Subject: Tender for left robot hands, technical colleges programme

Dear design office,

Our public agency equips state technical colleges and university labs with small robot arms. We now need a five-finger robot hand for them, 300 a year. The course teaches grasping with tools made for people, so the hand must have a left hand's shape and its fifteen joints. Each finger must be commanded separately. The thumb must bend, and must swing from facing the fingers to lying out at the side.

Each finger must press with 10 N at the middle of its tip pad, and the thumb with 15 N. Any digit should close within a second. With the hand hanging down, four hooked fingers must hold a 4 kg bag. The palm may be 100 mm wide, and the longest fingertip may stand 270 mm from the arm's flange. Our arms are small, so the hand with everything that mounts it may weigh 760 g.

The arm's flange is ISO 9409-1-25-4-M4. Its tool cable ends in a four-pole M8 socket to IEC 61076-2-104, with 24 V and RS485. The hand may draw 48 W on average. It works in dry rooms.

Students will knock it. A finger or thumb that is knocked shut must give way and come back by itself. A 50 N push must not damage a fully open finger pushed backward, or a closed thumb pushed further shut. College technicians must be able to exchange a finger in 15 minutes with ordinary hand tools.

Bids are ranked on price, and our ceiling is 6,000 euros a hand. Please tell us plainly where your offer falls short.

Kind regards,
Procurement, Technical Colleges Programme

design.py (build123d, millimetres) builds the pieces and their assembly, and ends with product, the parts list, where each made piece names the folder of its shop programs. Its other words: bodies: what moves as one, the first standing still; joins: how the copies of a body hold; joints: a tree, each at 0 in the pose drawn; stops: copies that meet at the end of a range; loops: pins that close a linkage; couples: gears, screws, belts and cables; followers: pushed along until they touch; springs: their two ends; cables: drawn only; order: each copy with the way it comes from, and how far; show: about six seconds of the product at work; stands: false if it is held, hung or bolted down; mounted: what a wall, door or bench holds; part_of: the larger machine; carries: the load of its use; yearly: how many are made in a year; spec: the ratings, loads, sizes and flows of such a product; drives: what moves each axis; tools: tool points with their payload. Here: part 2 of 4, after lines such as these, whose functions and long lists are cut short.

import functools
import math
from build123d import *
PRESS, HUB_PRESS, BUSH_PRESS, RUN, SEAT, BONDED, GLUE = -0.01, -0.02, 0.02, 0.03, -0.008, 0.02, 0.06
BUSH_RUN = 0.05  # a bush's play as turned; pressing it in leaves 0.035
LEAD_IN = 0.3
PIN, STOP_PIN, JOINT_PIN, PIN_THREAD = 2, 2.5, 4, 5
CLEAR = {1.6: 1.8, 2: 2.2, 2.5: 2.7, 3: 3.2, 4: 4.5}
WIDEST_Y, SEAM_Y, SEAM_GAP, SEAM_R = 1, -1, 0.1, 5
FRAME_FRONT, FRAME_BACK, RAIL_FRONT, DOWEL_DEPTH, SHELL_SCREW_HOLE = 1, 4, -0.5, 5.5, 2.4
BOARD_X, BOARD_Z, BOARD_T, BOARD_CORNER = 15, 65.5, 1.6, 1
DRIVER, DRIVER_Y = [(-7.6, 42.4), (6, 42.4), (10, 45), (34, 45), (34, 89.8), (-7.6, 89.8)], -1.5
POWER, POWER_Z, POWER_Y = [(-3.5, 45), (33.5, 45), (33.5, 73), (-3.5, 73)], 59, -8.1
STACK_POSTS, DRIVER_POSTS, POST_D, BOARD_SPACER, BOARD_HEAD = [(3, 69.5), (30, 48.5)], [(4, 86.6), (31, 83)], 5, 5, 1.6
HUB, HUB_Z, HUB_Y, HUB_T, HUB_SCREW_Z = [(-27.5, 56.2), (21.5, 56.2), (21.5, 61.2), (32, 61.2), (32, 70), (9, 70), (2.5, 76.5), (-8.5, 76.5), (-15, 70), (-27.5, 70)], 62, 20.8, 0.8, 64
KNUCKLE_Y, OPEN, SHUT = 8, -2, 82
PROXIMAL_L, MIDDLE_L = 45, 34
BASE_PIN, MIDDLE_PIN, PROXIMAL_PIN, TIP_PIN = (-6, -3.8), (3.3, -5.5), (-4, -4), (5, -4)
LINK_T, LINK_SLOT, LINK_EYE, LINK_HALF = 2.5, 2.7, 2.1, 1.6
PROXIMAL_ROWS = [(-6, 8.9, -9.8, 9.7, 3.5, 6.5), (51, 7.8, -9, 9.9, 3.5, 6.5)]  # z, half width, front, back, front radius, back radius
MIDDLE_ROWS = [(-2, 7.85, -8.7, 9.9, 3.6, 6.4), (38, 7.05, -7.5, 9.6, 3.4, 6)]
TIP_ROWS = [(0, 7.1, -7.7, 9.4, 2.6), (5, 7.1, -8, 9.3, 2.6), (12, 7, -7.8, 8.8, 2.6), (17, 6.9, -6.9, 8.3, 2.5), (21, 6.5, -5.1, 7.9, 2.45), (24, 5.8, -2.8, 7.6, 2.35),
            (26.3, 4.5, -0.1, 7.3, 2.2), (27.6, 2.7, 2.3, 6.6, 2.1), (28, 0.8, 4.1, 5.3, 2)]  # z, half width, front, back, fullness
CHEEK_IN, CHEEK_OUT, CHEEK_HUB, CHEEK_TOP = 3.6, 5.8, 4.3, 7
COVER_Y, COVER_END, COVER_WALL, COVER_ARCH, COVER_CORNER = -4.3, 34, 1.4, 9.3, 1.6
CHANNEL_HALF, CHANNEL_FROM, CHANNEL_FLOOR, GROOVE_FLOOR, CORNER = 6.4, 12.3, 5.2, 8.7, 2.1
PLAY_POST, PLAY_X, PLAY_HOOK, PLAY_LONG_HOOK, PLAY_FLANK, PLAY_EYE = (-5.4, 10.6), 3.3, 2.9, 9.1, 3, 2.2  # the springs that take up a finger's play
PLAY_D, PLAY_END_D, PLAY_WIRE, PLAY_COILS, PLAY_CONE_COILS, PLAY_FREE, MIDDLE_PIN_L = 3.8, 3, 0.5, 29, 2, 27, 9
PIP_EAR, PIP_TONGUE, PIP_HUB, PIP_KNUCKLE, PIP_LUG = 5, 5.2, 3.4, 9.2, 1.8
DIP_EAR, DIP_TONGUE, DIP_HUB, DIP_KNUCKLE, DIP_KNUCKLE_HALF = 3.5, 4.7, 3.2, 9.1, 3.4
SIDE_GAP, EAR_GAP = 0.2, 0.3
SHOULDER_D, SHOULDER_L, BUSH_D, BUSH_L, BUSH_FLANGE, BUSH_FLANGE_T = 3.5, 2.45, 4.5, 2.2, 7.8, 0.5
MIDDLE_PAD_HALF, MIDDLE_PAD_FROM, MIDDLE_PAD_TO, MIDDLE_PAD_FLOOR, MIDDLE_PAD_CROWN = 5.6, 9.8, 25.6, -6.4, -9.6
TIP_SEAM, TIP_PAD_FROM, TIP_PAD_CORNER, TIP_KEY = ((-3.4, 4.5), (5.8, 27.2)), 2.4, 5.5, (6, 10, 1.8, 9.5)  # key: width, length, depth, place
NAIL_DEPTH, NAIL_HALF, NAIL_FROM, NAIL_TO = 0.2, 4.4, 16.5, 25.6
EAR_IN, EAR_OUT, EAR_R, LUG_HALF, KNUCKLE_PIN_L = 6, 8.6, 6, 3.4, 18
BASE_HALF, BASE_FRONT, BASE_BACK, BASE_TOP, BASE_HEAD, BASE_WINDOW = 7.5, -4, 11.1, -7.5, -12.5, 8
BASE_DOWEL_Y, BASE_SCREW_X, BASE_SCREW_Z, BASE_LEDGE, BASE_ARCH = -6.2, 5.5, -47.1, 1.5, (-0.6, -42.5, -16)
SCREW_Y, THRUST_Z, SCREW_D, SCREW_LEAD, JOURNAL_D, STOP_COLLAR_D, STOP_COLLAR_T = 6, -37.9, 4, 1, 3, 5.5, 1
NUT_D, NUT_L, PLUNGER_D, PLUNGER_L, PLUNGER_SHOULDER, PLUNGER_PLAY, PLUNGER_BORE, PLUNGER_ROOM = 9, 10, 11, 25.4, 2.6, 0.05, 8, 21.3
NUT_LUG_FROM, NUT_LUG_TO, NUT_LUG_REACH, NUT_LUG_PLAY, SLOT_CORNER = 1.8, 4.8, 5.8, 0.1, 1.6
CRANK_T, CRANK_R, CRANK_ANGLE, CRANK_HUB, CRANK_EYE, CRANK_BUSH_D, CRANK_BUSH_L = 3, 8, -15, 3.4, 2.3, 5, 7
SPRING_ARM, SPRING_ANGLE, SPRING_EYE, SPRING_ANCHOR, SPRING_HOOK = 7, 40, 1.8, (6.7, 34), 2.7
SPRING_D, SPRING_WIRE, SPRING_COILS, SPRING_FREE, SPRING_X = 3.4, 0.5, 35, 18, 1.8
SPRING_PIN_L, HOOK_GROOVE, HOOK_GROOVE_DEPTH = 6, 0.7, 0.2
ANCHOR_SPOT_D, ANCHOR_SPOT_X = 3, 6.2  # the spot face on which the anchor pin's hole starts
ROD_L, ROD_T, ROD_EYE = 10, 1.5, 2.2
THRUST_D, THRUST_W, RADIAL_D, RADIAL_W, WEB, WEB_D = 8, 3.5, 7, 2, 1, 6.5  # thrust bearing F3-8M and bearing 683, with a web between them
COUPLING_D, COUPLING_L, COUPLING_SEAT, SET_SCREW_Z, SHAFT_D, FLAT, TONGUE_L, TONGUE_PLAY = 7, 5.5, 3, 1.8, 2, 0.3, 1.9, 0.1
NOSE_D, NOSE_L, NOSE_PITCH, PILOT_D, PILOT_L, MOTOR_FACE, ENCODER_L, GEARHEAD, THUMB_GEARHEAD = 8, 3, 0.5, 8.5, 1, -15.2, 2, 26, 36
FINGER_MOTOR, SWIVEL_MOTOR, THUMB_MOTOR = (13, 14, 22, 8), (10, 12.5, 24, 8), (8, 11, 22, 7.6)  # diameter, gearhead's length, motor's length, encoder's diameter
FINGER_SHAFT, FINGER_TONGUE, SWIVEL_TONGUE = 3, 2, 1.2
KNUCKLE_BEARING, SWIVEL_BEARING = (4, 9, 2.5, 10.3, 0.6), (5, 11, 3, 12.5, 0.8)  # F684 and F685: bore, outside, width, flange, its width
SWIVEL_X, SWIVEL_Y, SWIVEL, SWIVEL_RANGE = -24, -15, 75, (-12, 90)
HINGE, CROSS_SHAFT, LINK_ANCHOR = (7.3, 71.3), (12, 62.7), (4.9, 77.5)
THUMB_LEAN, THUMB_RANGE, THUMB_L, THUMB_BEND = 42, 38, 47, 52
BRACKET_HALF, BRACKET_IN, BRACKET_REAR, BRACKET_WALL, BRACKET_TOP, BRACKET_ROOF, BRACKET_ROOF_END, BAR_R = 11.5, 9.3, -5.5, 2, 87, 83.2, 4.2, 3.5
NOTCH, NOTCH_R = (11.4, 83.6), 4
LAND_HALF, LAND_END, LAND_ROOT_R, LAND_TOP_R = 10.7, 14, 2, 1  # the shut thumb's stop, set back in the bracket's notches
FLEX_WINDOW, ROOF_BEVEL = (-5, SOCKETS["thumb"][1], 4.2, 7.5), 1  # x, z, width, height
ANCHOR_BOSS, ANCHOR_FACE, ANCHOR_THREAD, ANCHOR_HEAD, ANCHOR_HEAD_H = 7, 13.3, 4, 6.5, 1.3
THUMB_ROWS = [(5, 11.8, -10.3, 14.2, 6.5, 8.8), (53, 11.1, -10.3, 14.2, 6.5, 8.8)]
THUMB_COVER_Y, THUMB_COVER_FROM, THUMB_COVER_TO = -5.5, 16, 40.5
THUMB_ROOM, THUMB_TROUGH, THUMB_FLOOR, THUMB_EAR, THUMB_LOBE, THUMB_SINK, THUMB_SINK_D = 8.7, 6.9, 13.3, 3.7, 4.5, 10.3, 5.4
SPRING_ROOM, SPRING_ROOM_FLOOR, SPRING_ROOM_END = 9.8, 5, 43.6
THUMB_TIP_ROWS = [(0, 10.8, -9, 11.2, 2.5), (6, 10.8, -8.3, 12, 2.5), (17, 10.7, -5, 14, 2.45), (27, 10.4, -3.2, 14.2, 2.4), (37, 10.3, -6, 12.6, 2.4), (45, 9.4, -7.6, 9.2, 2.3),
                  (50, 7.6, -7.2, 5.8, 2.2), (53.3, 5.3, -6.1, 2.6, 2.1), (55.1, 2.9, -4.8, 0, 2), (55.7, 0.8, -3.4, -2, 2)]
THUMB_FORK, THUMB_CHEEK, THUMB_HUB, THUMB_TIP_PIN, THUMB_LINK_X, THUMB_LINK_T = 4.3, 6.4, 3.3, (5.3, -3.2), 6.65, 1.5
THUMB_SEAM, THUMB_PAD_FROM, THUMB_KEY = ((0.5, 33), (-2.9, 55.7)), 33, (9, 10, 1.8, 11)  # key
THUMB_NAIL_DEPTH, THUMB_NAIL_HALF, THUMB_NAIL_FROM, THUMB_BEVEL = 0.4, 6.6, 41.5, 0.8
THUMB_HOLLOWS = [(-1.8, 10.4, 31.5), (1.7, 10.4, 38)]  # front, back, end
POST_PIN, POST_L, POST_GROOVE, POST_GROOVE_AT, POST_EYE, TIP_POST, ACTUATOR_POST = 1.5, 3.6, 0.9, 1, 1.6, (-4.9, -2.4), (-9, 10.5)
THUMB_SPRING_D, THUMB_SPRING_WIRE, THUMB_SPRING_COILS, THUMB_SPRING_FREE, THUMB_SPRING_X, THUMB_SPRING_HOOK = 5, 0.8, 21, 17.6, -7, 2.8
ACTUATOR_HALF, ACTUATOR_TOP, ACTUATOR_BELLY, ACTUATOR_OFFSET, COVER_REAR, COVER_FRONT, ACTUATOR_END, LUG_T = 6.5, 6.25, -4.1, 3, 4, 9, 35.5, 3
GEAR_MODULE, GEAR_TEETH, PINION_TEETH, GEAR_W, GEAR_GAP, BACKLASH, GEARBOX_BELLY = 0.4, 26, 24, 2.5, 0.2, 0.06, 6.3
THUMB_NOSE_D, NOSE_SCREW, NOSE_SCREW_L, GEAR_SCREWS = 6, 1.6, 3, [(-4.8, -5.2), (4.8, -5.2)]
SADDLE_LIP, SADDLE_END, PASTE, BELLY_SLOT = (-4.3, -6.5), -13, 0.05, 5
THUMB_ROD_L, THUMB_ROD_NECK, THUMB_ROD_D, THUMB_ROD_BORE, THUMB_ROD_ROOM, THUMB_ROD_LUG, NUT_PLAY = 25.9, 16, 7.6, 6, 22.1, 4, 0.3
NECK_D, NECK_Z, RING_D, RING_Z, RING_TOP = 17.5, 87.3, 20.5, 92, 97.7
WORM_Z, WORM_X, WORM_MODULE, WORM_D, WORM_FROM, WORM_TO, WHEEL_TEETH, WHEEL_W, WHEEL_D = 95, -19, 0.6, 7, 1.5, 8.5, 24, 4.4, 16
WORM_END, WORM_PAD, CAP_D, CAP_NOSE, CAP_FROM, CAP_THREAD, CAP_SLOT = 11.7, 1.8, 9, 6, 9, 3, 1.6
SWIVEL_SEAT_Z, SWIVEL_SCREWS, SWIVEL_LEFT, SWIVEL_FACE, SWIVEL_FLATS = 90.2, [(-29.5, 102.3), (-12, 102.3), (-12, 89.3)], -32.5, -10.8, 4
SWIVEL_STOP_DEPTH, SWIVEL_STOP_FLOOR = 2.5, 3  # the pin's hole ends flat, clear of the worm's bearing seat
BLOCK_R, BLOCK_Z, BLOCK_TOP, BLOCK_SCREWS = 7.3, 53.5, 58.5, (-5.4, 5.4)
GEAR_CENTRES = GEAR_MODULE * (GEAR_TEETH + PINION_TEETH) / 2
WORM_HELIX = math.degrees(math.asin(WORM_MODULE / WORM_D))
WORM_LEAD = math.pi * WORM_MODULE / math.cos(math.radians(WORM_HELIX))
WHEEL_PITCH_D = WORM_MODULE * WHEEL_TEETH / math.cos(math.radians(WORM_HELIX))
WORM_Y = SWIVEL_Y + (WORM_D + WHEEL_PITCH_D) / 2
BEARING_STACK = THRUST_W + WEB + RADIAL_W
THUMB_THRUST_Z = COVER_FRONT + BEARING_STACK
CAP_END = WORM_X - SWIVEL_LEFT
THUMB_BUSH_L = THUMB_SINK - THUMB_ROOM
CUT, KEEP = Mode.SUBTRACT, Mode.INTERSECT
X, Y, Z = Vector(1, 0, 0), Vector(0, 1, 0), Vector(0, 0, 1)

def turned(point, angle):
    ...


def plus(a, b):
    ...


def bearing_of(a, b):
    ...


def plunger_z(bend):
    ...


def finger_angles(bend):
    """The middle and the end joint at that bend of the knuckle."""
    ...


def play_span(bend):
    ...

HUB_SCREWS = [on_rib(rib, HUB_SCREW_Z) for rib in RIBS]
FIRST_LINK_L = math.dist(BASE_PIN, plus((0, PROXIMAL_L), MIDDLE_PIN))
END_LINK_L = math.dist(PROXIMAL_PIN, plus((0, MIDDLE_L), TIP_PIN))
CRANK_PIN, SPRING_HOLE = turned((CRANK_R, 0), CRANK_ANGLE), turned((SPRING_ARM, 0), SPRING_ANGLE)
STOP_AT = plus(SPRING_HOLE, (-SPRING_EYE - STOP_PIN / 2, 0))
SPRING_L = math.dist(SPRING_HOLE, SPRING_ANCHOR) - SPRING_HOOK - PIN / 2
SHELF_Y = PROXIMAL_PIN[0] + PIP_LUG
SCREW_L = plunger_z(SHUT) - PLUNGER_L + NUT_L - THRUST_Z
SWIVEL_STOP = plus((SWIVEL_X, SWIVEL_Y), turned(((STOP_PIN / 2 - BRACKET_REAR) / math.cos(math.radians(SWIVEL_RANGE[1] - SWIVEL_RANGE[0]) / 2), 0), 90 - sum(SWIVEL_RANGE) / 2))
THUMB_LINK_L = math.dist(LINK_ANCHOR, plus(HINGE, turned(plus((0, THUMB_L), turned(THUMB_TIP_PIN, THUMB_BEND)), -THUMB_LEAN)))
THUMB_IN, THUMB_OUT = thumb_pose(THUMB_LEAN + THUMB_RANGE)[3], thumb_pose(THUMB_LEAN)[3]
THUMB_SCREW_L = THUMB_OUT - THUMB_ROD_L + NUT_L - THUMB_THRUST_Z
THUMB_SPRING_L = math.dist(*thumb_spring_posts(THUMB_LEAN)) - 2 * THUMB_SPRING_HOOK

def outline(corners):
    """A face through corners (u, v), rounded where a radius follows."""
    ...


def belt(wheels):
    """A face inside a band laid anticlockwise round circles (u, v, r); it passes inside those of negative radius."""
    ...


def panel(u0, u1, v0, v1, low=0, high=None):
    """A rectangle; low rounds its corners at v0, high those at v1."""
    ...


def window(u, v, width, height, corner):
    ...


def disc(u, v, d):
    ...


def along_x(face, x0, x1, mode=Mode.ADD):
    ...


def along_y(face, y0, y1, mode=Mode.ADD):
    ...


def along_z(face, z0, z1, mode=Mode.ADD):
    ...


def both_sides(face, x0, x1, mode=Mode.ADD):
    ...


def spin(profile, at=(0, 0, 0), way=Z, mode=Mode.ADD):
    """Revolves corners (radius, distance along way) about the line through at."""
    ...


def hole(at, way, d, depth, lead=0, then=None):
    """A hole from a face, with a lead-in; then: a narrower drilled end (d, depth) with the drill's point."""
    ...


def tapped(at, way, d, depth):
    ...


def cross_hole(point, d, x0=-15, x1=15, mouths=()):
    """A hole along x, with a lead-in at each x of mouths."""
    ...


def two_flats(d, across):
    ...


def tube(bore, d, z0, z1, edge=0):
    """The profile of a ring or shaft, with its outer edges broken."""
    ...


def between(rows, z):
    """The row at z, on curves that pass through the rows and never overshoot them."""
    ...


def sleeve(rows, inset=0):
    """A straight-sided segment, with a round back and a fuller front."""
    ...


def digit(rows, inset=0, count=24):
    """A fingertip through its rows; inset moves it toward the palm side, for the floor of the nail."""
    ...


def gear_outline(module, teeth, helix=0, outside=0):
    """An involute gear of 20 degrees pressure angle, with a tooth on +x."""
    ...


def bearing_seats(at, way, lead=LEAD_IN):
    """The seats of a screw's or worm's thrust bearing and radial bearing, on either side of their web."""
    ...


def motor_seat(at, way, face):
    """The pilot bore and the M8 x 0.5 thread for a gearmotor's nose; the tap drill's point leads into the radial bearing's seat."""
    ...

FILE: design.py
def make_finger_base():
    """The nut's lug runs in the window in its back; the bore's floor and the screw's collar end the stroke."""
    end, axis = THRUST_Z + MOTOR_FACE, (0, SCREW_Y, THRUST_Z)
    floor, (_, seat, _, flange, flange_w) = plunger_z(OPEN) - PLUNGER_L, KNUCKLE_BEARING
    with BuildPart() as part:
        along_z(panel(-BASE_HALF, BASE_HALF, BASE_FRONT, BASE_BACK, 0, 3.2), end, BASE_TOP)
        both_sides(belt([(0, 0, EAR_R), (BASE_FRONT, -EAR_R + 0.5), (BASE_FRONT, BASE_HEAD), (EAR_R, BASE_HEAD)]), EAR_IN, EAR_OUT)
        along_x(belt([(*BASE_PIN, LINK_EYE + 0.1), (BASE_PIN[0] - LINK_EYE - 0.1, BASE_HEAD), (BASE_FRONT + 0.2, BASE_HEAD)]), -LUG_HALF, LUG_HALF)
        along_y(panel(-LINK_SLOT / 2, LINK_SLOT / 2, BASE_TOP + 0.5, 5), -10, 0, CUT)
        hole((0, SCREW_Y, BASE_TOP), -Z, PLUNGER_D, BASE_TOP - floor, LEAD_IN)
        bearing_seats(axis, Z)
        motor_seat(axis, Z, MOTOR_FACE)
        along_y(panel(-BASE_WINDOW / 2, BASE_WINDOW / 2, floor, 0, SLOT_CORNER, 0), SCREW_Y, BASE_BACK + 2, CUT)
        along_x(panel(BASE_LEDGE, 15, end + NOSE_L + 0.3, THRUST_Z - BEARING_STACK), -10, 10, CUT)
        along_x(panel(BASE_FRONT - 5, *BASE_ARCH, 3.1), -10, 10, CUT)
        cross_hole((0, 0), seat + BONDED, mouths=(flange_w - EAR_OUT, EAR_OUT - flange_w))
        both_sides(disc(0, 0, flange + 0.1), EAR_OUT - flange_w, EAR_OUT, CUT)
        cross_hole(BASE_PIN, PIN + PRESS, -LUG_HALF, LUG_HALF)
        hole((0, BASE_DOWEL_Y, BASE_HEAD), Z, PIN + RUN, BASE_TOP + 0.5 - BASE_HEAD)
        for side in (-1, 1):
            hole((side * BASE_SCREW_X, BASE_LEDGE, BASE_SCREW_Z), -Y, CLEAR[2], BASE_LEDGE - BASE_FRONT)
    return part.part


def nut_seat(bottom, d, bore, room, notch, side):
    """The ball nut's seat in a plunger, the room for the screw beyond it, and a notch for the nut's lug on that side."""
    hole((0, 0, bottom), Z, d, NUT_L, LEAD_IN)
    hole((0, 0, bottom), Z, bore, room)
    along_y(panel(-notch / 2, notch / 2, bottom - 1, bottom + NUT_LUG_TO + SLOT_CORNER, 0, SLOT_CORNER), 0, side * PLUNGER_D, CUT)


def plunger_foot(z):
    """The profile of a plunger's foot, which clears the last half millimetre of the bore, where the reamer doesn't reach."""
    r = (PLUNGER_D - PLUNGER_PLAY) / 2
    return [(0, z), (r - 0.2, z), (r - 0.2, z + 0.7), (r, z + 1)]


def make_plunger():
    with BuildPart() as part:
        spin([*plunger_foot(-PLUNGER_L), ((PLUNGER_D - PLUNGER_PLAY) / 2, -PLUNGER_SHOULDER), (0, -PLUNGER_SHOULDER)])
        along_x(belt([(0, 0, CRANK_EYE), (-CRANK_EYE, -PLUNGER_SHOULDER), (CRANK_EYE, -PLUNGER_SHOULDER)]), -CRANK_T / 2, CRANK_T / 2)
        nut_seat(-PLUNGER_L, NUT_D + BONDED, PLUNGER_BORE, PLUNGER_ROOM, BASE_WINDOW, 1)
        cross_hole((0, 0), PIN + RUN, mouths=[CRANK_T / 2])
    return part.part


def make_coupling():
    """Fast on the screw's journal. The gearhead's tongue floats in its slot, so it takes no side load."""
    slot = (FINGER_TONGUE + TONGUE_PLAY) / 2
    with BuildPart() as part:
        spin([*tube(0, COUPLING_D, -COUPLING_L, -0.3, 0.2)[:-1], (2.1, -0.3), (2.1, 0), (JOURNAL_D / 2 + 0.2, 0), (JOURNAL_D / 2 + 0.005, -0.2), (JOURNAL_D / 2 + 0.005, -COUPLING_SEAT),
              (0, -COUPLING_SEAT)])
        along_x(panel(-slot, slot, -COUPLING_L, TONGUE_L + 0.2 - COUPLING_L), -COUPLING_D, COUPLING_D, CUT)
        along_y(disc(0, -SET_SCREW_Z, 2), -COUPLING_D, COUPLING_D, CUT)
    return part.part


def plate(wheels, thickness, holes):
    with BuildPart() as part:
        along_x(belt(wheels), -thickness / 2, thickness / 2)
        for point, d in holes:
            cross_hole(point, d, mouths=[thickness / 2])
    return part.part


def make_crank():
    return plate([(0, 0, CRANK_HUB), (*CRANK_PIN, CRANK_EYE), (*SPRING_HOLE, SPRING_EYE), (*STOP_AT, -STOP_PIN / 2)], CRANK_T,
                 [((0, 0), CRANK_BUSH_D), (CRANK_PIN, PIN + RUN), (SPRING_HOLE, PIN + PRESS)])


def make_rod_plate():
    return plate([(0, 0, ROD_EYE), (0, ROD_L, ROD_EYE)], ROD_T, [((0, z), PIN + PRESS) for z in (0, ROD_L)])


def link(length, thickness, bow, pin=PIN):
    """A link along z between two eyes, bowed toward the palm at a quarter of its length."""
    with BuildPart() as part:
        along_x(outline([(LINK_HALF, 0), (LINK_HALF - bow, length / 4, 20), (LINK_HALF, length), (-LINK_HALF, length), (-LINK_HALF - bow, length / 4, 20), (-LINK_HALF, 0)]),
                -thickness / 2, thickness / 2)
        for z in (0, length):
            along_x(disc(0, z, 2 * LINK_EYE + pin - PIN), -thickness / 2, thickness / 2)
            cross_hole((0, z), pin + RUN, mouths=[thickness / 2])
    return part.part


def make_first_link():
    return link(FIRST_LINK_L, LINK_T, 1.6)


def make_end_link():
    return link(END_LINK_L, LINK_T, 0.3)


def bush(pin, d, length, flange=0):
    outside, bore = (d + BUSH_PRESS) / 2, (pin + BUSH_RUN) / 2
    collar = [(outside, length - BUSH_FLANGE_T), (flange / 2, length - BUSH_FLANGE_T), (flange / 2, length)] if flange else [(outside, length - 0.1), (outside - 0.1, length)]
    with BuildPart() as part:
        spin([(bore, LEAD_IN), (bore + 0.12, 0), (outside - 0.12, 0), (outside, LEAD_IN), *collar, (bore, length)])
    return part.part


def make_crank_bush():
    return bush(JOINT_PIN, CRANK_BUSH_D, CRANK_BUSH_L)


def make_flanged_bush():
    return bush(SHOULDER_D, BUSH_D, BUSH_L, BUSH_FLANGE)


def make_plain_bush():
    return bush(SHOULDER_D, BUSH_D, BUSH_L)


def coil(d, wire, length):
    with BuildPart() as part:
        spin(tube(d - 2 * wire, d, 0, length))
    return part.part


def make_release_spring():
    """A closed loop on the anchor pin; the open hook is drawn onto the spring pin through the front of the segment, before the cover goes on."""
    return coil(SPRING_D, SPRING_WIRE, SPRING_L)


def make_play_spring(bend):
    """As it is stretched at that bend, from its post to the middle pin. With the finger bent both hooks are in the open, and are slipped into their grooves.
    It works at every stroke, so its ends are coned down to small hooks, which bear that for life."""
    span, r, cone = play_span(bend), (PLAY_END_D - PLAY_WIRE) / 2, PLAY_CONE_COILS * PLAY_WIRE
    start, end = PLAY_HOOK, span - PLAY_LONG_HOOK
    outside = [(PLAY_END_D / 2, start), (PLAY_D / 2, start + cone), (PLAY_D / 2, end - cone), (PLAY_END_D / 2, end)]
    with BuildPart() as part:
        spin([*outside, *((x - PLAY_WIRE, z) for x, z in reversed(outside))])
        for root, centre, way, d in ((start, 0, -1, POST_PIN), (end, span, 1, PIN)):
            bow = centre - way * (r - PLAY_WIRE / 2 - d / 2 + HOOK_GROOVE_DEPTH)
            path = Wire([Edge.make_line((0, r, root - way * PLAY_WIRE), (0, r, bow)), Edge.make_three_point_arc((0, r, bow), (0, 0, bow + way * r), (0, -r, bow))])
            sweep(Plane(path @ 0, z_dir=path % 0) * disc(0, 0, PLAY_WIRE - 0.02), path)
    return part.part


def hook_pin(d, length, grooves, width):
    """A pin with a groove for a spring's hook about each of these places."""
    with BuildPart() as part:
        spin(tube(0, d, 0, length, 0.15))
        for z in grooves:
            spin(tube(d - 2 * HOOK_GROOVE_DEPTH, d + 1, z - width / 2, z + width / 2), mode=CUT)
    return part.part


SPRING_PIN_GROOVES = (SPRING_PIN_L / 2 - SPRING_X, SPRING_PIN_L / 2 + SPRING_X)
MIDDLE_PIN_GROOVES = (MIDDLE_PIN_L / 2 - PLAY_X, MIDDLE_PIN_L / 2 + PLAY_X)


def make_spring_pin():
    return hook_pin(PIN, SPRING_PIN_L, SPRING_PIN_GROOVES, HOOK_GROOVE)


def make_middle_pin():
    return hook_pin(PIN, MIDDLE_PIN_L, MIDDLE_PIN_GROOVES, HOOK_GROOVE)


def make_proximal():
    pip, lug, ear_in = (0, PROXIMAL_L), plus((0, PROXIMAL_L), PROXIMAL_PIN), PIP_TONGUE + SIDE_GAP
    lip, shelf, deep, sink = (-9.6, PROXIMAL_L - 10), SHELF_Y, PROXIMAL_L - PIP_KNUCKLE - 0.4, ear_in + BUSH_L - BUSH_FLANGE_T
    with BuildPart() as part:
        add(sleeve(PROXIMAL_ROWS))
        along_x(belt([(0, 0, CHEEK_HUB), (10.5, 4), (10.5, PROXIMAL_L - 4.9), (PIP_EAR + 0.1, PROXIMAL_L - 1.2), (*pip, PIP_EAR), (lug[0] - PIP_LUG, lug[1] - 0.2), lip, (-9.6, COVER_END),
                      (COVER_Y - COVER_CORNER, COVER_END - COVER_CORNER, -COVER_CORNER), (COVER_Y, CHEEK_TOP), (-8, CHEEK_TOP)]), -10, 10, KEEP)
        both_sides(panel(-11, 11, -6, CHEEK_TOP), CHEEK_OUT, 10, CUT)
        both_sides(belt([(*PLAY_POST, CHANNEL_FROM - PLAY_POST[1]), (PLAY_POST[0] - CHANNEL_FROM + PLAY_POST[1], CHEEK_TOP), (COVER_Y, CHEEK_TOP), (COVER_Y, CHANNEL_FROM)]), CHEEK_IN, CHEEK_OUT)
        along_y(panel(-CHANNEL_HALF, CHANNEL_HALF, CHANNEL_FROM, COVER_END, CORNER), -11, CHANNEL_FLOOR, CUT)
        along_y(panel(-CHEEK_IN, CHEEK_IN, -8, COVER_END, 0, CORNER), -11, GROOVE_FLOOR, CUT)
        along_z(panel(-CHEEK_IN, CHEEK_IN, shelf, GROOVE_FLOOR, CORNER), COVER_END - 3, deep, CUT)
        along_z(panel(-ear_in, ear_in, shelf, CHANNEL_FLOOR, 1.6), COVER_END - 3, deep, CUT)
        along_z(panel(-ear_in, ear_in, shelf, GROOVE_FLOOR, 1.6, 3.2), deep, 55, CUT)
        along_x(panel(-11, 0, lug[1], 55) - belt([(*lug, PIP_LUG), lip, (shelf, lip[1])]), -ear_in, ear_in, CUT)
        along_y(panel(-LINK_SLOT / 2, LINK_SLOT / 2, lug[1] - LINK_EYE - 1.2, 55, LINK_SLOT / 2, 0), -11, 0, CUT)
        cross_hole((0, 0), JOINT_PIN + PRESS, mouths=(-CHEEK_OUT, CHEEK_OUT))
        cross_hole(STOP_AT, STOP_PIN + PRESS, mouths=[CHEEK_OUT])
        cross_hole(PLAY_POST, POST_PIN)
        cross_hole(lug, PIN + PRESS, mouths=between(PROXIMAL_ROWS, lug[1])[:1])
        cross_hole(SPRING_ANCHOR, ANCHOR_SPOT_D, ANCHOR_SPOT_X)
        hole((10, *SPRING_ANCHOR), -X, PIN + PRESS, 15.2, then=(PIN - 0.2, 15.8))
        cross_hole(pip, BUSH_D, mouths=(-sink, sink))
        both_sides(disc(*pip, BUSH_FLANGE + 0.2), sink, 10, CUT)
    return part.part


def cover_slab(y, z0, z1, corner=0):
    """The room that a segment's front cover takes, with draft on its ends."""
    return outline([(y, z0 + SEAM_GAP), (y, z1 - SEAM_GAP, corner)[:3 if corner else 2], (y - 8, z1 - SEAM_GAP - 0.2), (y - 8, z0 + SEAM_GAP + 0.2)])


def proximal_cover_skin():
    with BuildPart() as part:
        add(sleeve(PROXIMAL_ROWS))
        along_x(cover_slab(COVER_Y - GLUE, CHEEK_TOP, COVER_END, COVER_CORNER), -10, 10, KEEP)
        along_y(panel(-CHEEK_IN - 0.3, CHEEK_IN + 0.3, 0, COVER_ARCH, 0, 2.2), -12, 0, CUT)
    return part.part


def make_proximal_cover():
    with BuildPart() as part:
        add(proximal_cover_skin())
        add(sleeve(PROXIMAL_ROWS, COVER_WALL), mode=CUT)
    return part.part


def knuckle(half, radius, corner):
    """A barrel about x with rounded shoulders."""
    spin([(0, -half), (radius, -half, corner), (radius, half, corner), (0, half)], way=X)


def middle_pad_outline(gap=0):
    return panel(-MIDDLE_PAD_HALF - gap, MIDDLE_PAD_HALF + gap, MIDDLE_PAD_FROM - gap, MIDDLE_PAD_TO + gap, 2 + gap)


def make_middle():
    """With the finger open, its knuckle's front face lies on the first segment's shelf, so a push on the tip passes by the first link."""
    dip, ear_in, side = (0, MIDDLE_L), DIP_TONGUE + SIDE_GAP, between(MIDDLE_ROWS, MIDDLE_L)[0]
    heel, toe = (turned((SHELF_Y, z), -finger_angles(OPEN)[0]) for z in (-math.sqrt(PIP_HUB ** 2 - SHELF_Y ** 2) - 0.5, -10))
    with BuildPart() as part:
        add(sleeve(MIDDLE_ROWS))
        along_x(belt([(-9, 10.1), (-3.9, 6.35), (0, 0, -PIP_EAR - EAR_GAP), (PIP_EAR + 0.4, -0.6), (10.5, -1), (10.5, MIDDLE_L - 6), (6.2, MIDDLE_L - 3.4, -2.1),
                      (*dip, DIP_EAR), (-7, MIDDLE_L - 5.3, -2.1), (-9, MIDDLE_L - 7.9)]), -10, 10, KEEP)
        with BuildPart():
            knuckle(PIP_TONGUE, PIP_KNUCKLE, 3.6)
            along_x(belt([toe, (10, -10), (10, 7), (-1.6, 7), (-1.6, 3.1), (0, 0, PIP_HUB), heel]), -10, 10, KEEP)
            along_x(panel(-1.6, 4.5, 0, 7), -PIP_TONGUE, PIP_TONGUE)
        along_z(panel(-4.2, 4.2, -5.6, 7.2, 3.1), 4.5, MIDDLE_L, CUT)
        along_z(panel(-ear_in, ear_in, -5.6, 8.3, 3.1, 4), 8.5, 45, CUT)
        along_z(panel(-ear_in, ear_in, -5.6, 8.3, 2.1, 4), MIDDLE_L - DIP_KNUCKLE - 0.4, 45, CUT)
        along_y(panel(-LINK_SLOT / 2, LINK_SLOT / 2, -10, -1, 0, LINK_SLOT / 2), -10, 10, CUT)
        along_y(panel(-LINK_SLOT / 2, LINK_SLOT / 2, -10, 6.2, 0, LINK_SLOT / 2), -10, 1.2, CUT)
        both_sides(belt([(-5, -10), (MIDDLE_PIN[0] + PLAY_EYE, -10), (*MIDDLE_PIN, PLAY_EYE), (0, 0, -PIP_HUB - 0.01), (-5, -1)]), PLAY_FLANK, PIP_TONGUE, CUT)
        along_y(middle_pad_outline(0.1), -11, MIDDLE_PAD_FLOOR, CUT)
        cross_hole((0, 0), 2.5)
        cross_hole(MIDDLE_PIN, PIN + PRESS, mouths=[PLAY_FLANK])
        cross_hole(dip, BUSH_D, mouths=(-side, side))
    return part.part

def make_middle_pad():
    crown = 13
    with BuildPart() as part:
        along_y(middle_pad_outline(), -12, MIDDLE_PAD_FLOOR)
        along_z(disc(0, MIDDLE_PAD_CROWN + crown, 2 * crown), 0, MIDDLE_L, KEEP)
        fillet(part.faces().sort_by(Axis.Y)[0].edges(), 0.7)
    return part.part


def seam_plane(seam):
    """The face between a tip and its pad: x across, y toward the tip, z into the pad."""
    (y0, z0), (y1, z1) = seam
    return Plane((0, y0, z0), X, (0, z0 - z1, y1 - y0))


def pad_side(seam, start):
    (y0, z0), (y1, z1) = seam
    at = lambda z: (y0 + (y1 - y0) * (z - z0) / (z1 - z0), z)
    return outline([at(start), at(z1 + 3), (-15, z1 + 3), (-15, start)])


def pad_key(seam, key, gap, mode):
    width, length, depth, place = key
    extrude(seam_plane(seam) * panel(-width / 2 + gap, width / 2 - gap, place - length / 2 + gap, place + length / 2 - gap, 2.6 - gap), depth - gap, dir=-seam_plane(seam).z_dir, mode=mode)


def nail(rows, face, depth):
    with BuildPart() as part:
        along_y(face, -12, 20)
        add(digit(rows, depth), mode=CUT)
    return part.solids().sort_by(Axis.Y)[-1]


def tip_skin():
    with BuildPart() as part:
        add(digit(TIP_ROWS))
        along_x(outline([(-10, TIP_PAD_FROM), (0, TIP_PAD_FROM), (0, 0.4), (10, 0.4), (10, 30), (-10, 30)]), -10, 10, KEEP)
        both_sides(belt([(0, 0, DIP_EAR + EAR_GAP + 0.1), (-10, 6.4), (-10, -5), (DIP_EAR + EAR_GAP + 0.1, -5)]), DIP_TONGUE, 10, CUT)
    return part.part


def make_fingertip():
    with BuildPart() as part:
        add(tip_skin())
        along_x(belt([(0, 0, DIP_HUB), (DIP_HUB, 4.5), (-DIP_HUB, 4.5)]), -DIP_TONGUE, DIP_TONGUE)
        with BuildPart():
            knuckle(DIP_KNUCKLE_HALF, DIP_KNUCKLE, 2)
            along_x(outline([(-4.8, TIP_PAD_FROM), (-4.8, -4.6, 3), (0, -10), (10, -10), (10, TIP_PAD_FROM)]), -10, 10, KEEP)
        along_x(pad_side(TIP_SEAM, TIP_PAD_FROM), -10, 10, CUT)
        pad_key(TIP_SEAM, TIP_KEY, 0, CUT)
        along_y(panel(-LINK_SLOT / 2, LINK_SLOT / 2, -10, 0.2, 0, LINK_SLOT / 2), -10, 10, CUT)
        add(nail(TIP_ROWS, panel(-NAIL_HALF, NAIL_HALF, NAIL_FROM, NAIL_TO, 3.5, 4.2), NAIL_DEPTH), mode=CUT)
        cross_hole((0, 0), 2.5)
        cross_hole(TIP_PIN, PIN + PRESS, mouths=[DIP_KNUCKLE_HALF])
    return part.part


def make_tip_pad():
    with BuildPart() as part:
        add(tip_skin())
        along_x(pad_side(TIP_SEAM, TIP_PAD_FROM - 1), -10, 10, KEEP)
        along_y(panel(-7.3, 7.3, TIP_PAD_FROM, 35, TIP_PAD_CORNER, 0), -10, 10, KEEP)
        pad_key(TIP_SEAM, TIP_KEY, 0.1, Mode.ADD)
    return part.part


# Thumb

def shut_land(reach):
    """A web in the bracket's notch. Its edge leaves the slope in a fillet, and the front of the shut segment lies on it."""
    slope = math.radians(bearing_of(HINGE, NOTCH) + THUMB_LEAN) - math.acos((reach + NOTCH_R) / math.dist(HINGE, NOTCH))
    y = THUMB_COVER_Y + LAND_ROOT_R
    root = plus(HINGE, turned((y, (reach + LAND_ROOT_R - y * math.cos(slope)) / math.sin(slope)), -THUMB_LEAN))
    end = plus(HINGE, turned((THUMB_COVER_Y, LAND_END), -THUMB_LEAN))
    return belt([(*HINGE, reach), (*root, -LAND_ROOT_R), end, (end[0] - LAND_TOP_R, BRACKET_TOP - LAND_TOP_R, LAND_TOP_R), (0, BRACKET_TOP)])


def make_bracket():
    bottom, floor, front = CROSS_SHAFT[1] - BAR_R, CROSS_SHAFT[1] + BAR_R, CROSS_SHAFT[0] + BAR_R
    with BuildPart() as part:
        along_x(belt([(BRACKET_REAR + 1.5, bottom + 1.5, 1.5), (*CROSS_SHAFT, BAR_R), (*HINGE, front - HINGE[0]), (*NOTCH, -NOTCH_R), (7.3, BRACKET_TOP), (BRACKET_REAR + 1, BRACKET_TOP - 1, 1)]),
                -BRACKET_HALF, BRACKET_HALF)
        both_sides(shut_land(front - HINGE[0]), BRACKET_IN, LAND_HALF)
        along_z(panel(-BRACKET_HALF, BRACKET_HALF, BRACKET_REAR, 20, 2, 0), 50, 90, KEEP)
        along_y(panel(-BRACKET_IN, BRACKET_IN, floor, BRACKET_ROOF, CORNER), BRACKET_REAR + BRACKET_WALL, 20, CUT)
        along_y(panel(-BRACKET_IN, BRACKET_IN, floor + 5, 90), BRACKET_ROOF_END, 20, CUT)
        along_x(panel(CROSS_SHAFT[0], 20, CROSS_SHAFT[1], floor + 3) - disc(*CROSS_SHAFT, 2 * BAR_R), -BRACKET_IN, BRACKET_IN, CUT)
        along_x(panel(CROSS_SHAFT[0] - BAR_R - 0.3, 20, 50, floor + 1), -LUG_T / 2 - 0.1, LUG_T / 2 + 0.1, CUT)
        along_x(outline([(BRACKET_ROOF_END - ROOF_BEVEL, BRACKET_ROOF), (BRACKET_ROOF_END, BRACKET_ROOF), (BRACKET_ROOF_END, BRACKET_ROOF + ROOF_BEVEL)]), CORNER - BRACKET_IN, BRACKET_IN - CORNER, CUT)
        along_z(disc(-BRACKET_HALF - 4.5, 2, 10), bottom + 2, 90, CUT)
        along_x(disc(*LINK_ANCHOR, ANCHOR_BOSS), BRACKET_HALF, ANCHOR_FACE)
        both_sides(panel(-3.9, -0.7, 72, 85, 1.55), BRACKET_HALF - 0.4, 15, CUT)
        cross_hole(HINGE, BUSH_D, mouths=(-BRACKET_HALF, BRACKET_HALF))
        cross_hole(CROSS_SHAFT, JOINT_PIN, mouths=[BRACKET_HALF])
        cross_hole(LINK_ANCHOR, ANCHOR_THREAD, 0, 15)
        hole((0, 0, bottom), Z, SWIVEL_BEARING[0] + HUB_PRESS, floor - bottom, LEAD_IN)
        along_z(two_flats(SWIVEL_BEARING[0] + HUB_PRESS, SWIVEL_FLATS + HUB_PRESS), BRACKET_ROOF, BRACKET_TOP, CUT)
        along_y(window(*FLEX_WINDOW, 2.05), -10, 0, CUT)
    return part.part


def make_thumb_segment():
    ip, ear_out = (0, THUMB_L), BRACKET_IN - SIDE_GAP
    with BuildPart() as part:
        add(sleeve(THUMB_ROWS))
        along_x(belt([(THUMB_COVER_Y, 10.5), (-3.5, 9.2), (5, 8.3), (15, 8.6), (15, THUMB_L + 1.2), (7.5, THUMB_L + 9, -7.2), (*ip, THUMB_LOBE), (THUMB_COVER_Y, THUMB_L - 3)]), -15, 15, KEEP)
        both_sides(belt([(0, 0, THUMB_EAR), (5.4, 8.4), (5.4, 13), (0.3, 13), (0.3, 4.2)]), THUMB_TROUGH, ear_out)
        along_z(panel(-THUMB_TROUGH, THUMB_TROUGH, -12, THUMB_FLOOR, 0, 4.1), 0, 60, CUT)
        along_x(outline([(-12, 4.5), (0.3, 4.5), (0.3, 15), (9, 15), (9, 60), (-12, 60)]), -THUMB_ROOM, THUMB_ROOM, CUT)
        along_y(panel(-SPRING_ROOM, SPRING_ROOM, 4.5, SPRING_ROOM_END, 0, CORNER), -12, 0.3, CUT)
        along_y(panel(-SPRING_ROOM, SPRING_ROOM, 15, SPRING_ROOM_END, CORNER), -12, SPRING_ROOM_FLOOR, CUT)
        cross_hole((0, 0), 2)
        cross_hole(ip, BUSH_D, mouths=(-THUMB_SINK, THUMB_SINK))
        both_sides(disc(*ip, THUMB_SINK_D), THUMB_SINK, 15, CUT)
    return part.part


def thumb_cover_skin():
    with BuildPart() as part:
        add(sleeve(THUMB_ROWS))
        along_x(cover_slab(THUMB_COVER_Y - GLUE, THUMB_COVER_FROM, THUMB_COVER_TO), -15, 15, KEEP)
    return part.part


def make_thumb_cover():
    with BuildPart() as part:
        add(thumb_cover_skin())
        add(sleeve(THUMB_ROWS, COVER_WALL), mode=CUT)
    return part.part


def make_thumb_tip():
    hub_out = THUMB_ROOM - SIDE_GAP
    with BuildPart() as part:
        add(digit(THUMB_TIP_ROWS))
        along_x(belt([(-11, 9), (0, 0, -THUMB_LOBE - 0.4), (5.6, 1.4), (15, 1.4), (15, 60), (-11, 60)]), -15, 15, KEEP)
        chamfer(part.faces().sort_by(Axis.Z)[0].edges().sort_by(Axis.Y)[-1], THUMB_BEVEL)
        along_x(belt([(*TIP_POST, POST_EYE), (*THUMB_TIP_PIN, 2.4), (9.5, 3), (9.5, 8), (-4.2, 8)]), -THUMB_CHEEK, THUMB_CHEEK)
        along_x(belt([(0, 0, THUMB_HUB), (5.6, 1.4), (5.6, 8), (-THUMB_HUB, 8)]), -hub_out, hub_out)
        along_z(panel(-THUMB_FORK, THUMB_FORK, -12, 9.4, 0, CORNER), -10, 9.5, CUT)
        for front, back, end in THUMB_HOLLOWS:
            along_z(panel(-THUMB_FORK, THUMB_FORK, front, back, THUMB_FORK - 0.2), -10, end, CUT)
        along_x(pad_side(THUMB_SEAM, THUMB_PAD_FROM), -15, 15, CUT)
        pad_key(THUMB_SEAM, THUMB_KEY, 0, CUT)
        add(nail(THUMB_TIP_ROWS, panel(-THUMB_NAIL_HALF, THUMB_NAIL_HALF, THUMB_NAIL_FROM, 54.2, 3.5, 6), THUMB_NAIL_DEPTH), mode=CUT)
        cross_hole((0, 0), 2.5)
        cross_hole(THUMB_TIP_PIN, STOP_PIN + PRESS, mouths=[THUMB_CHEEK])
        cross_hole(TIP_POST, POST_PIN, -15, 0)
    return part.part


def make_thumb_pad():
    with BuildPart() as part:
        add(digit(THUMB_TIP_ROWS))
        along_x(pad_side(THUMB_SEAM, THUMB_PAD_FROM + SEAM_GAP), -15, 15, KEEP)
        pad_key(THUMB_SEAM, THUMB_KEY, 0.1, Mode.ADD)
    return part.part


def make_thumb_bush():
    return bush(SHOULDER_D, BUSH_D, THUMB_BUSH_L)


def make_thumb_spring():
    return coil(THUMB_SPRING_D, THUMB_SPRING_WIRE, THUMB_SPRING_L)


def make_spring_post():
    return hook_pin(POST_PIN - 2 * BONDED, POST_L, [POST_GROOVE_AT], POST_GROOVE)


def make_thumb_link():
    return link(THUMB_LINK_L, THUMB_LINK_T, -0.3, STOP_PIN)


def make_cross_shaft():
    with BuildPart() as part:
        spin(tube(0, JOINT_PIN - 0.01, 0.02 - BRACKET_HALF, BRACKET_HALF - 0.02, 0.2))
        for side in (-1, 1):
            tapped((0, 0, side * BRACKET_HALF), Z * -side, 2.5, PIN_THREAD)
    return part.part


def gearbox_outline():
    # Its back corners are round like the segment's milled trough, into which they swing
    return panel(-ACTUATOR_HALF, ACTUATOR_HALF, -GEAR_CENTRES - GEARBOX_BELLY, ACTUATOR_TOP, 6.2, 4)


def make_actuator_housing():
    """Its saddle takes the motor's heat through a film of paste. The nut's lug runs in the slot in its belly."""
    floor, motor, half = THUMB_IN - THUMB_ROD_L, (0, -GEAR_CENTRES), ACTUATOR_HALF
    body = outline([(-half, ACTUATOR_TOP), (-half, ACTUATOR_BELLY), SADDLE_LIP, (0, SADDLE_LIP[1]), (0, SADDLE_END), (half, SADDLE_END), (half, ACTUATOR_TOP)])
    with BuildPart() as part:
        along_z(gearbox_outline(), COVER_FRONT, COVER_FRONT + NOSE_L)
        along_z((body & gearbox_outline()) - disc(*motor, THUMB_MOTOR[0] + 2 * PASTE), COVER_FRONT + NOSE_L, ACTUATOR_END)
        hole((0, 0, ACTUATOR_END), -Z, PLUNGER_D, ACTUATOR_END - floor, LEAD_IN)
        along_y(panel(-BELLY_SLOT / 2, BELLY_SLOT / 2, floor, 40, SLOT_CORNER, 0), -GEAR_CENTRES, 0, CUT)
        bearing_seats((0, 0, THUMB_THRUST_Z), Z)
        hole((*motor, COVER_FRONT + NOSE_L), -Z, THUMB_NOSE_D + RUN, NOSE_L)
        hole((half, -GEAR_CENTRES, COVER_FRONT + NOSE_L / 2), -X, NOSE_SCREW, half)
        hole((-half, *ACTUATOR_POST), X, POST_PIN, half)
        for x, y in GEAR_SCREWS:
            tapped((x, y, COVER_FRONT), Z, 1.6, NOSE_L + 0.8)
    return part.part


def make_gear_cover():
    with BuildPart() as part:
        along_z(gearbox_outline(), COVER_REAR, COVER_FRONT)
        along_x(belt([(ACTUATOR_OFFSET, 0, ACTUATOR_TOP - ACTUATOR_OFFSET), (ACTUATOR_TOP, COVER_REAR), (2 * ACTUATOR_OFFSET - ACTUATOR_TOP, COVER_REAR)]), -LUG_T / 2, LUG_T / 2)
        for y, teeth in ((0, GEAR_TEETH), (-GEAR_CENTRES, PINION_TEETH)):
            hole((0, y, COVER_FRONT), -Z, GEAR_MODULE * (teeth + 2) + 2 * GEAR_GAP, GEAR_W + 0.7)
        cross_hole((ACTUATOR_OFFSET, 0), JOINT_PIN + RUN, -LUG_T, LUG_T, [LUG_T / 2])
        for x, y in GEAR_SCREWS:
            hole((x, y, COVER_FRONT), -Z, CLEAR[1.6], COVER_FRONT - COVER_REAR)
    return part.part


def thumb_rod_profile(top):
    r, neck = (PLUNGER_D - PLUNGER_PLAY) / 2, THUMB_ROD_NECK - THUMB_ROD_L
    return [*plunger_foot(-THUMB_ROD_L), (r, neck - 1), (r - 1, neck), (THUMB_ROD_D / 2, neck), (THUMB_ROD_D / 2, top), (0, top)]


def make_thumb_rod():
    """It only rests on the ball nut: a blow that shuts the thumb draws it off, by as much as the whole stroke."""
    shoulder, eye = -PLUNGER_SHOULDER, CRANK_EYE + 0.1
    with BuildPart() as part:
        spin(thumb_rod_profile(shoulder))
        along_x(belt([(0, 0, eye), (-eye, shoulder), (eye, shoulder)]), -THUMB_ROD_LUG / 2, THUMB_ROD_LUG / 2)
        nut_seat(-THUMB_ROD_L, NUT_D + NUT_PLAY, THUMB_ROD_BORE, THUMB_ROD_ROOM, BELLY_SLOT + NUT_PLAY, -1)
        cross_hole((0, 0), STOP_PIN + RUN, mouths=[THUMB_ROD_LUG / 2])
    return part.part


def spur_gear(teeth, bore):
    with BuildPart() as part:
        along_z(gear_outline(GEAR_MODULE, teeth), -GEAR_W - 0.3, -0.3)
        along_z(disc(0, 0, 4.2), -0.3, 0)
        along_z(bore, -GEAR_W - 0.3, 0, CUT)
    return part.part


def make_screw_gear():
    return spur_gear(GEAR_TEETH, flatted_bore(JOURNAL_D))


def flatted_bore(d):
    return disc(0, 0, d + RUN) & panel(-d, (d + RUN) / 2 - FLAT, -d, d)


def make_motor_gear():
    return spur_gear(PINION_TEETH, flatted_bore(SHAFT_D))


def make_swivel_housing():
    axis, end, (_, seat, _, flange, _) = (WORM_X, WORM_Y, WORM_Z), WORM_X - SWIVEL_FACE, SWIVEL_BEARING
    with BuildPart() as part:
        spin([(0, NECK_Z), (NECK_D / 2, NECK_Z), (NECK_D / 2, RING_Z), (RING_D / 2, RING_Z), (RING_D / 2, RING_TOP), (0, RING_TOP)], (SWIVEL_X, SWIVEL_Y, 0))
        for d, z0, z1 in ((NECK_D, NECK_Z, RING_Z), (RING_D, RING_Z, RING_TOP)):
            y = WORM_Y - 5.2 - CORNER
            x = SWIVEL_X + math.sqrt((d / 2 + CORNER) ** 2 - (y - SWIVEL_Y) ** 2)
            along_z(outline([(SWIVEL_X, SWIVEL_Y), (x, y), (x, WORM_Y)]) - disc(x, y, 2 * CORNER), z0, z1)
        along_z(panel(SWIVEL_LEFT, SWIVEL_X, SWIVEL_Y, WORM_Y), NECK_Z, RING_Z)
        along_y(panel(SWIVEL_LEFT, end, NECK_Z, WORM_Z + 5.6), WORM_Y - 5.2, FRAME_FRONT)
        along_y(panel(SWIVEL_LEFT, end, WORM_Z, SWIVEL_SCREWS[0][1] + 2.2, 0, 2), FRAME_FRONT - 3, FRAME_FRONT)
        hole((SWIVEL_X, SWIVEL_Y, 110), -Z, WHEEL_D + 0.6, 110 - WORM_Z + WHEEL_W / 2 + 0.3)
        hole((SWIVEL_X, SWIVEL_Y, WORM_Z), -Z, flange + 0.3, WORM_Z - SWIVEL_SEAT_Z)
        hole((SWIVEL_X, SWIVEL_Y, SWIVEL_SEAT_Z), -Z, seat + SEAT, 5, LEAD_IN)
        hole(axis, -X, CAP_D - NOSE_PITCH, 20)
        hole((SWIVEL_LEFT - 3, WORM_Y, WORM_Z), X, CAP_D, CAP_THREAD + 4)  # M9 x 0.5
        bearing_seats(axis, -X, 0)
        motor_seat(axis, -X, SWIVEL_FACE)
        hole((*SWIVEL_STOP, NECK_Z), Z, STOP_PIN - 0.2, SWIVEL_STOP_FLOOR)
        hole((*SWIVEL_STOP, NECK_Z), Z, STOP_PIN + PRESS, SWIVEL_STOP_DEPTH, LEAD_IN)
        for x, z in SWIVEL_SCREWS:
            hole((x, FRAME_FRONT, z), -Y, 2, 3) if z > WORM_Z else tapped((x, FRAME_FRONT, z), -Y, 2, 4)
    return part.part


def make_bearing_block():
    with BuildPart() as part:
        along_z(belt([(0, 0, BLOCK_R), (BLOCK_R, FRAME_FRONT - SWIVEL_Y), (-BLOCK_R, FRAME_FRONT - SWIVEL_Y)]), BLOCK_Z, BLOCK_TOP)
        hole((0, 0, BLOCK_Z), Z, SWIVEL_BEARING[1] + SEAT, BLOCK_TOP - BLOCK_Z, LEAD_IN)
        for x in BLOCK_SCREWS:
            tapped((x, FRAME_FRONT - SWIVEL_Y, (BLOCK_Z + BLOCK_TOP) / 2), -Y, 2, 6)
    return part.part


def make_swivel_pivot():
    shaft, head = SWIVEL_BEARING[0] / 2, BLOCK_Z - SWIVEL_BEARING[4]
    top = CROSS_SHAFT[1] + BAR_R - 0.5
    with BuildPart() as part:
        spin([(0, head - 1.2), (3.1, head - 1.2), (3.3, head - 1), (3.3, head), (shaft, head), (shaft, top - 0.5), (shaft - 0.3, top), (0, top)])
    return part.part


def journal(end, play=0):
    """The profile of the 3 mm shaft end that goes through the two bearings."""
    r = (JOURNAL_D - play) / 2
    return [(0, end), (r - 0.2, end), (r, end + 0.2), (r, 0)]


JOURNAL_END, WORM_BUTT = 0.2 - BEARING_STACK - COUPLING_SEAT, SWIVEL_FACE + NOSE_L + 0.2


def make_worm():
    """The gearhead's tongue floats in the slot in its journal."""
    tip, root, flank = WORM_D / 2 + WORM_MODULE, WORM_D / 2 - 1.25 * WORM_MODULE, math.tan(math.radians(20))
    gap = lambda r: WORM_LEAD / 4 + BACKLASH / 2 + (r - WORM_D / 2) * flank
    groove = Plane.XZ * outline([(root, -gap(root)), (tip + 0.1, -gap(tip + 0.1)), (tip + 0.1, gap(tip + 0.1)), (root, gap(root))])
    turn, slot = Solid.sweep(groove, Wire([Edge.make_helix(WORM_LEAD, WORM_LEAD, WORM_D / 2)]), is_frenet=True), (SWIVEL_TONGUE + TONGUE_PLAY) / 2
    with BuildPart() as part:
        spin([*journal(WORM_BUTT, BONDED), (2.1, 0), (2.1, WORM_FROM), (tip - 0.05, WORM_FROM), (tip - 0.05, WORM_TO), (JOURNAL_D / 2, WORM_TO), (JOURNAL_D / 2, WORM_END - 0.8),
              (WORM_PAD / 2, WORM_END), (0, WORM_END)])
        along_x(panel(-slot, slot, WORM_BUTT, WORM_BUTT + TONGUE_L + 0.2), -JOURNAL_D, JOURNAL_D, CUT)
        for k in range(-3, 3):
            add(Pos(0, 0, WORM_X - SWIVEL_X + (k + 0.25) * WORM_LEAD) * turn, mode=CUT, clean=False)
    return part.part


def worm_cap_profile():
    bore, floor, thread = (JOURNAL_D + RUN) / 2, WORM_END + 0.01, CAP_END - CAP_THREAD
    return [(0, floor), (bore - 0.115, floor), (bore - 0.115, floor - 0.55), (bore, floor - 0.55), (bore, CAP_FROM), (CAP_NOSE / 2, CAP_FROM), (CAP_NOSE / 2, thread),
            *tube(0, CAP_D, thread, CAP_END, 0.3)[1:]]


def make_worm_cap():
    """Carries the worm's far end and its outward thrust; screwed in until the end play is gone."""
    with BuildPart() as part:
        spin(worm_cap_profile())
        along_x(panel(-CAP_SLOT / 2, CAP_SLOT / 2, CAP_END - 0.7, CAP_END), -CAP_D, CAP_D, CUT)
    return part.part


def swivel_shaft_profile():
    shaft, shoulder, low, top = SWIVEL_BEARING[0] / 2, SWIVEL_SEAT_Z + SWIVEL_BEARING[4], WORM_Z - WHEEL_W / 2, WORM_Z + WHEEL_W / 2
    return [(0, BRACKET_ROOF), (shaft - LEAD_IN, BRACKET_ROOF), (shaft, BRACKET_ROOF + LEAD_IN), (shaft, shoulder), (3.3, shoulder), (3.3, low), (shaft, low), (shaft, top - LEAD_IN),
            (shaft - LEAD_IN, top), (0, top)]


def make_swivel_shaft():
    """Two flats at each end drive the bracket from the wheel, and clock it; both are pressed on up to a shoulder."""
    with BuildPart() as part:
        spin(swivel_shaft_profile())
        for z0, z1 in ((BRACKET_ROOF, BRACKET_TOP), (WORM_Z - WHEEL_W / 2, WORM_Z + WHEEL_W / 2)):
            along_z(panel(-5, 5, -5, 5) - panel(-4, 4, -SWIVEL_FLATS / 2, SWIVEL_FLATS / 2), z0, z1, CUT)
    return part.part


def make_worm_wheel():
    twist, low = math.degrees(WHEEL_W * math.tan(math.radians(WORM_HELIX)) / (WHEEL_PITCH_D / 2)), WORM_Z - WHEEL_W / 2
    teeth = Pos(0, 0, low) * Rot(0, 0, -twist / 2) * gear_outline(WORM_MODULE, WHEEL_TEETH, WORM_HELIX, WHEEL_D)
    with BuildPart() as part:
        add(Solid.extrude_linear_with_rotation(teeth, (0, 0, low), (0, 0, WHEEL_W), twist))
        revolve(Plane.XZ * disc(WORM_Y - SWIVEL_Y, WORM_Z, WORM_D - 2 * WORM_MODULE), Axis.Z, mode=CUT)
        along_z(two_flats(SWIVEL_BEARING[0] + HUB_PRESS, SWIVEL_FLATS + HUB_PRESS), low, low + WHEEL_W, CUT)
    return part.part


# Boards

def board_outline(corners):
    return outline([(x, z, BOARD_CORNER) for x, z in corners])


def board(corners, middle_z, posts, thickness=BOARD_T):
    with BuildPart() as part:
        along_z(Pos(-BOARD_X, -middle_z) * board_outline(corners), 0, thickness)
        for x, z in posts:
            hole((x - BOARD_X, z - middle_z, 0), Z, CLEAR[2], thickness)
    return part.part


def make_driver_board():
    return board(DRIVER, BOARD_Z, STACK_POSTS + DRIVER_POSTS)


def make_power_board():
    return board(POWER, POWER_Z, STACK_POSTS)


def make_hub_board():
    """It lies across the finger drives, right under the back cover, so that their plugs are in the open."""
    return board(HUB, HUB_Z, HUB_SCREWS, HUB_T)


# Bought parts

def gearmotor(sizes, nose, shaft, pilot=0):
    """Planetary head, motor and encoder; the nose's shoulder is at z = 0. A nose with a pilot is threaded; one without is plain, with a flat."""
    d, head, motor, encoder = sizes
    r, back, end, bore = d / 2, -head - motor, -head - motor - ENCODER_L, shaft / 2 + 0.03
    root = [(pilot / 2, 0), (pilot / 2, PILOT_L), (nose / 2, PILOT_L)] if pilot else [(nose / 2, 0)]
    with BuildPart() as part:
        spin([(0, end), (encoder / 2 - 0.4, end), (encoder / 2, end + 0.4), (encoder / 2, back), (r, back), (r, -head - 0.2), (r - 0.3, -head), (r, 0.2 - head), (r, 0), *root,
              (nose / 2, NOSE_L - 0.05), (bore, NOSE_L - 0.05), (bore, 0), (0, 0)])
        if not pilot:
            along_z(panel(nose / 2 - FLAT, nose, -nose, nose), 0, NOSE_L, CUT)
    return part.part


def tongued_shaft(d, tongue):
    end = NOSE_L + 0.2 + TONGUE_L
    with BuildPart() as part:
        spin(tube(0, d, 0.05, end, 0.15))
        along_z(panel(-d, d, -d, d) - panel(-d, d, -tongue / 2, tongue / 2), NOSE_L, end, CUT)
    return part.part


def make_gearmotor():
    return gearmotor(FINGER_MOTOR, NOSE_D, FINGER_SHAFT, PILOT_D)


def make_gearmotor_shaft():
    return tongued_shaft(FINGER_SHAFT, FINGER_TONGUE)


def make_swivel_gearmotor():
    return gearmotor(SWIVEL_MOTOR, NOSE_D, SHAFT_D, PILOT_D)


def make_swivel_gearmotor_shaft():
    return tongued_shaft(SHAFT_D, SWIVEL_TONGUE)


def make_thumb_gearmotor():
    return gearmotor(THUMB_MOTOR, THUMB_NOSE_D, SHAFT_D)


def make_thumb_gearmotor_shaft():
    with BuildPart() as part:
        spin(tube(0, SHAFT_D, 0.05, NOSE_L + GEAR_W + 0.3, 0.15))
        along_x(panel(SHAFT_D / 2 - FLAT, 2, NOSE_L - 0.1, 10), -2, 2, CUT)
    return part.part


def ball_screw(end, length, flat, turn=0):
    """The nut meets the collar on its tip when the digit is shut."""
    with BuildPart() as part:
        spin([*journal(end), (SCREW_D / 2, 0), (SCREW_D / 2, length), *tube(0, STOP_COLLAR_D, length, length + STOP_COLLAR_T, 0.1)[1:]])
        along_x(Rot(0, turn, 0) * panel(JOURNAL_D / 2 - FLAT, 3, end - 1, flat), -3, 3, CUT)
    return part.part


def make_ball_screw():
    return ball_screw(JOURNAL_END, SCREW_L, -BEARING_STACK - 0.4)

def make_thumb_ball_screw():
    return ball_screw(-BEARING_STACK - GEAR_W - 0.3, THUMB_SCREW_L, 0.1 - BEARING_STACK, 180)


def ball_nut(slot, side):
    """Its flange is cut to one lug, which runs in a slot on that side and keeps it from turning."""
    half = (slot - NUT_LUG_PLAY) / 2
    with BuildPart() as part:
        spin(tube(0, NUT_D, 0, NUT_L, 0.2))
        along_z(panel(-half, half, 0, side * NUT_LUG_REACH), NUT_LUG_FROM, NUT_LUG_TO)
        hole((0, 0, 0), Z, SCREW_D + 0.04, NUT_L)
    return part.part


def make_ball_nut():
    return ball_nut(BASE_WINDOW, 1)


def make_thumb_ball_nut():
    return ball_nut(BELLY_SLOT, -1)


def outer_ring(bore, d, width, flange=0, flange_w=0):
    race = (bore + 2 * d) / 6 + 0.1
    lip = [(d / 2, width - flange_w), (flange / 2, width - flange_w), (flange / 2, width)] if flange else [(d / 2, width)]
    with BuildPart() as part:
        spin([(race, 0), (d / 2 - 0.1, 0), (d / 2, 0.1), *lip, (race, width)])
    return part.part


def inner_ring(bore, d, width, balls=0):
    race, outer = (2 * bore + d) / 6 - 0.1, (bore + 2 * d) / 6 + 0.07
    with BuildPart() as part:
        spin(tube(bore, 2 * race, 0, width))
        if not balls:
            spin(tube(2 * race, 2 * outer, 0.3, width - 0.3))
        for k in range(balls):
            add(Pos(*turned((outer - 0.65, 0), 360 * k / balls), width - 0.9) * Solid.make_sphere(0.65))
    return part.part


def make_knuckle_bearing_outer():
    return outer_ring(*KNUCKLE_BEARING)


def make_knuckle_bearing_inner():
    return inner_ring(*KNUCKLE_BEARING[:3], 12)


def make_thrust_bearing_outer():
    """The housing washer."""
    with BuildPart() as part:
        spin(tube(JOURNAL_D + 0.2, THRUST_D, 0, 1, 0.1))
    return part.part


def make_thrust_bearing_inner():
    """The shaft washer, with the ring of balls under it."""
    with BuildPart() as part:
        spin(tube(JOURNAL_D, THRUST_D - 0.2, THRUST_W - 1, THRUST_W, 0.1))
        spin(tube(JOURNAL_D + 0.8, THRUST_D - 0.8, 1.03, THRUST_W - 1))
    return part.part


def make_radial_bearing_outer():
    return outer_ring(JOURNAL_D, RADIAL_D, RADIAL_W)
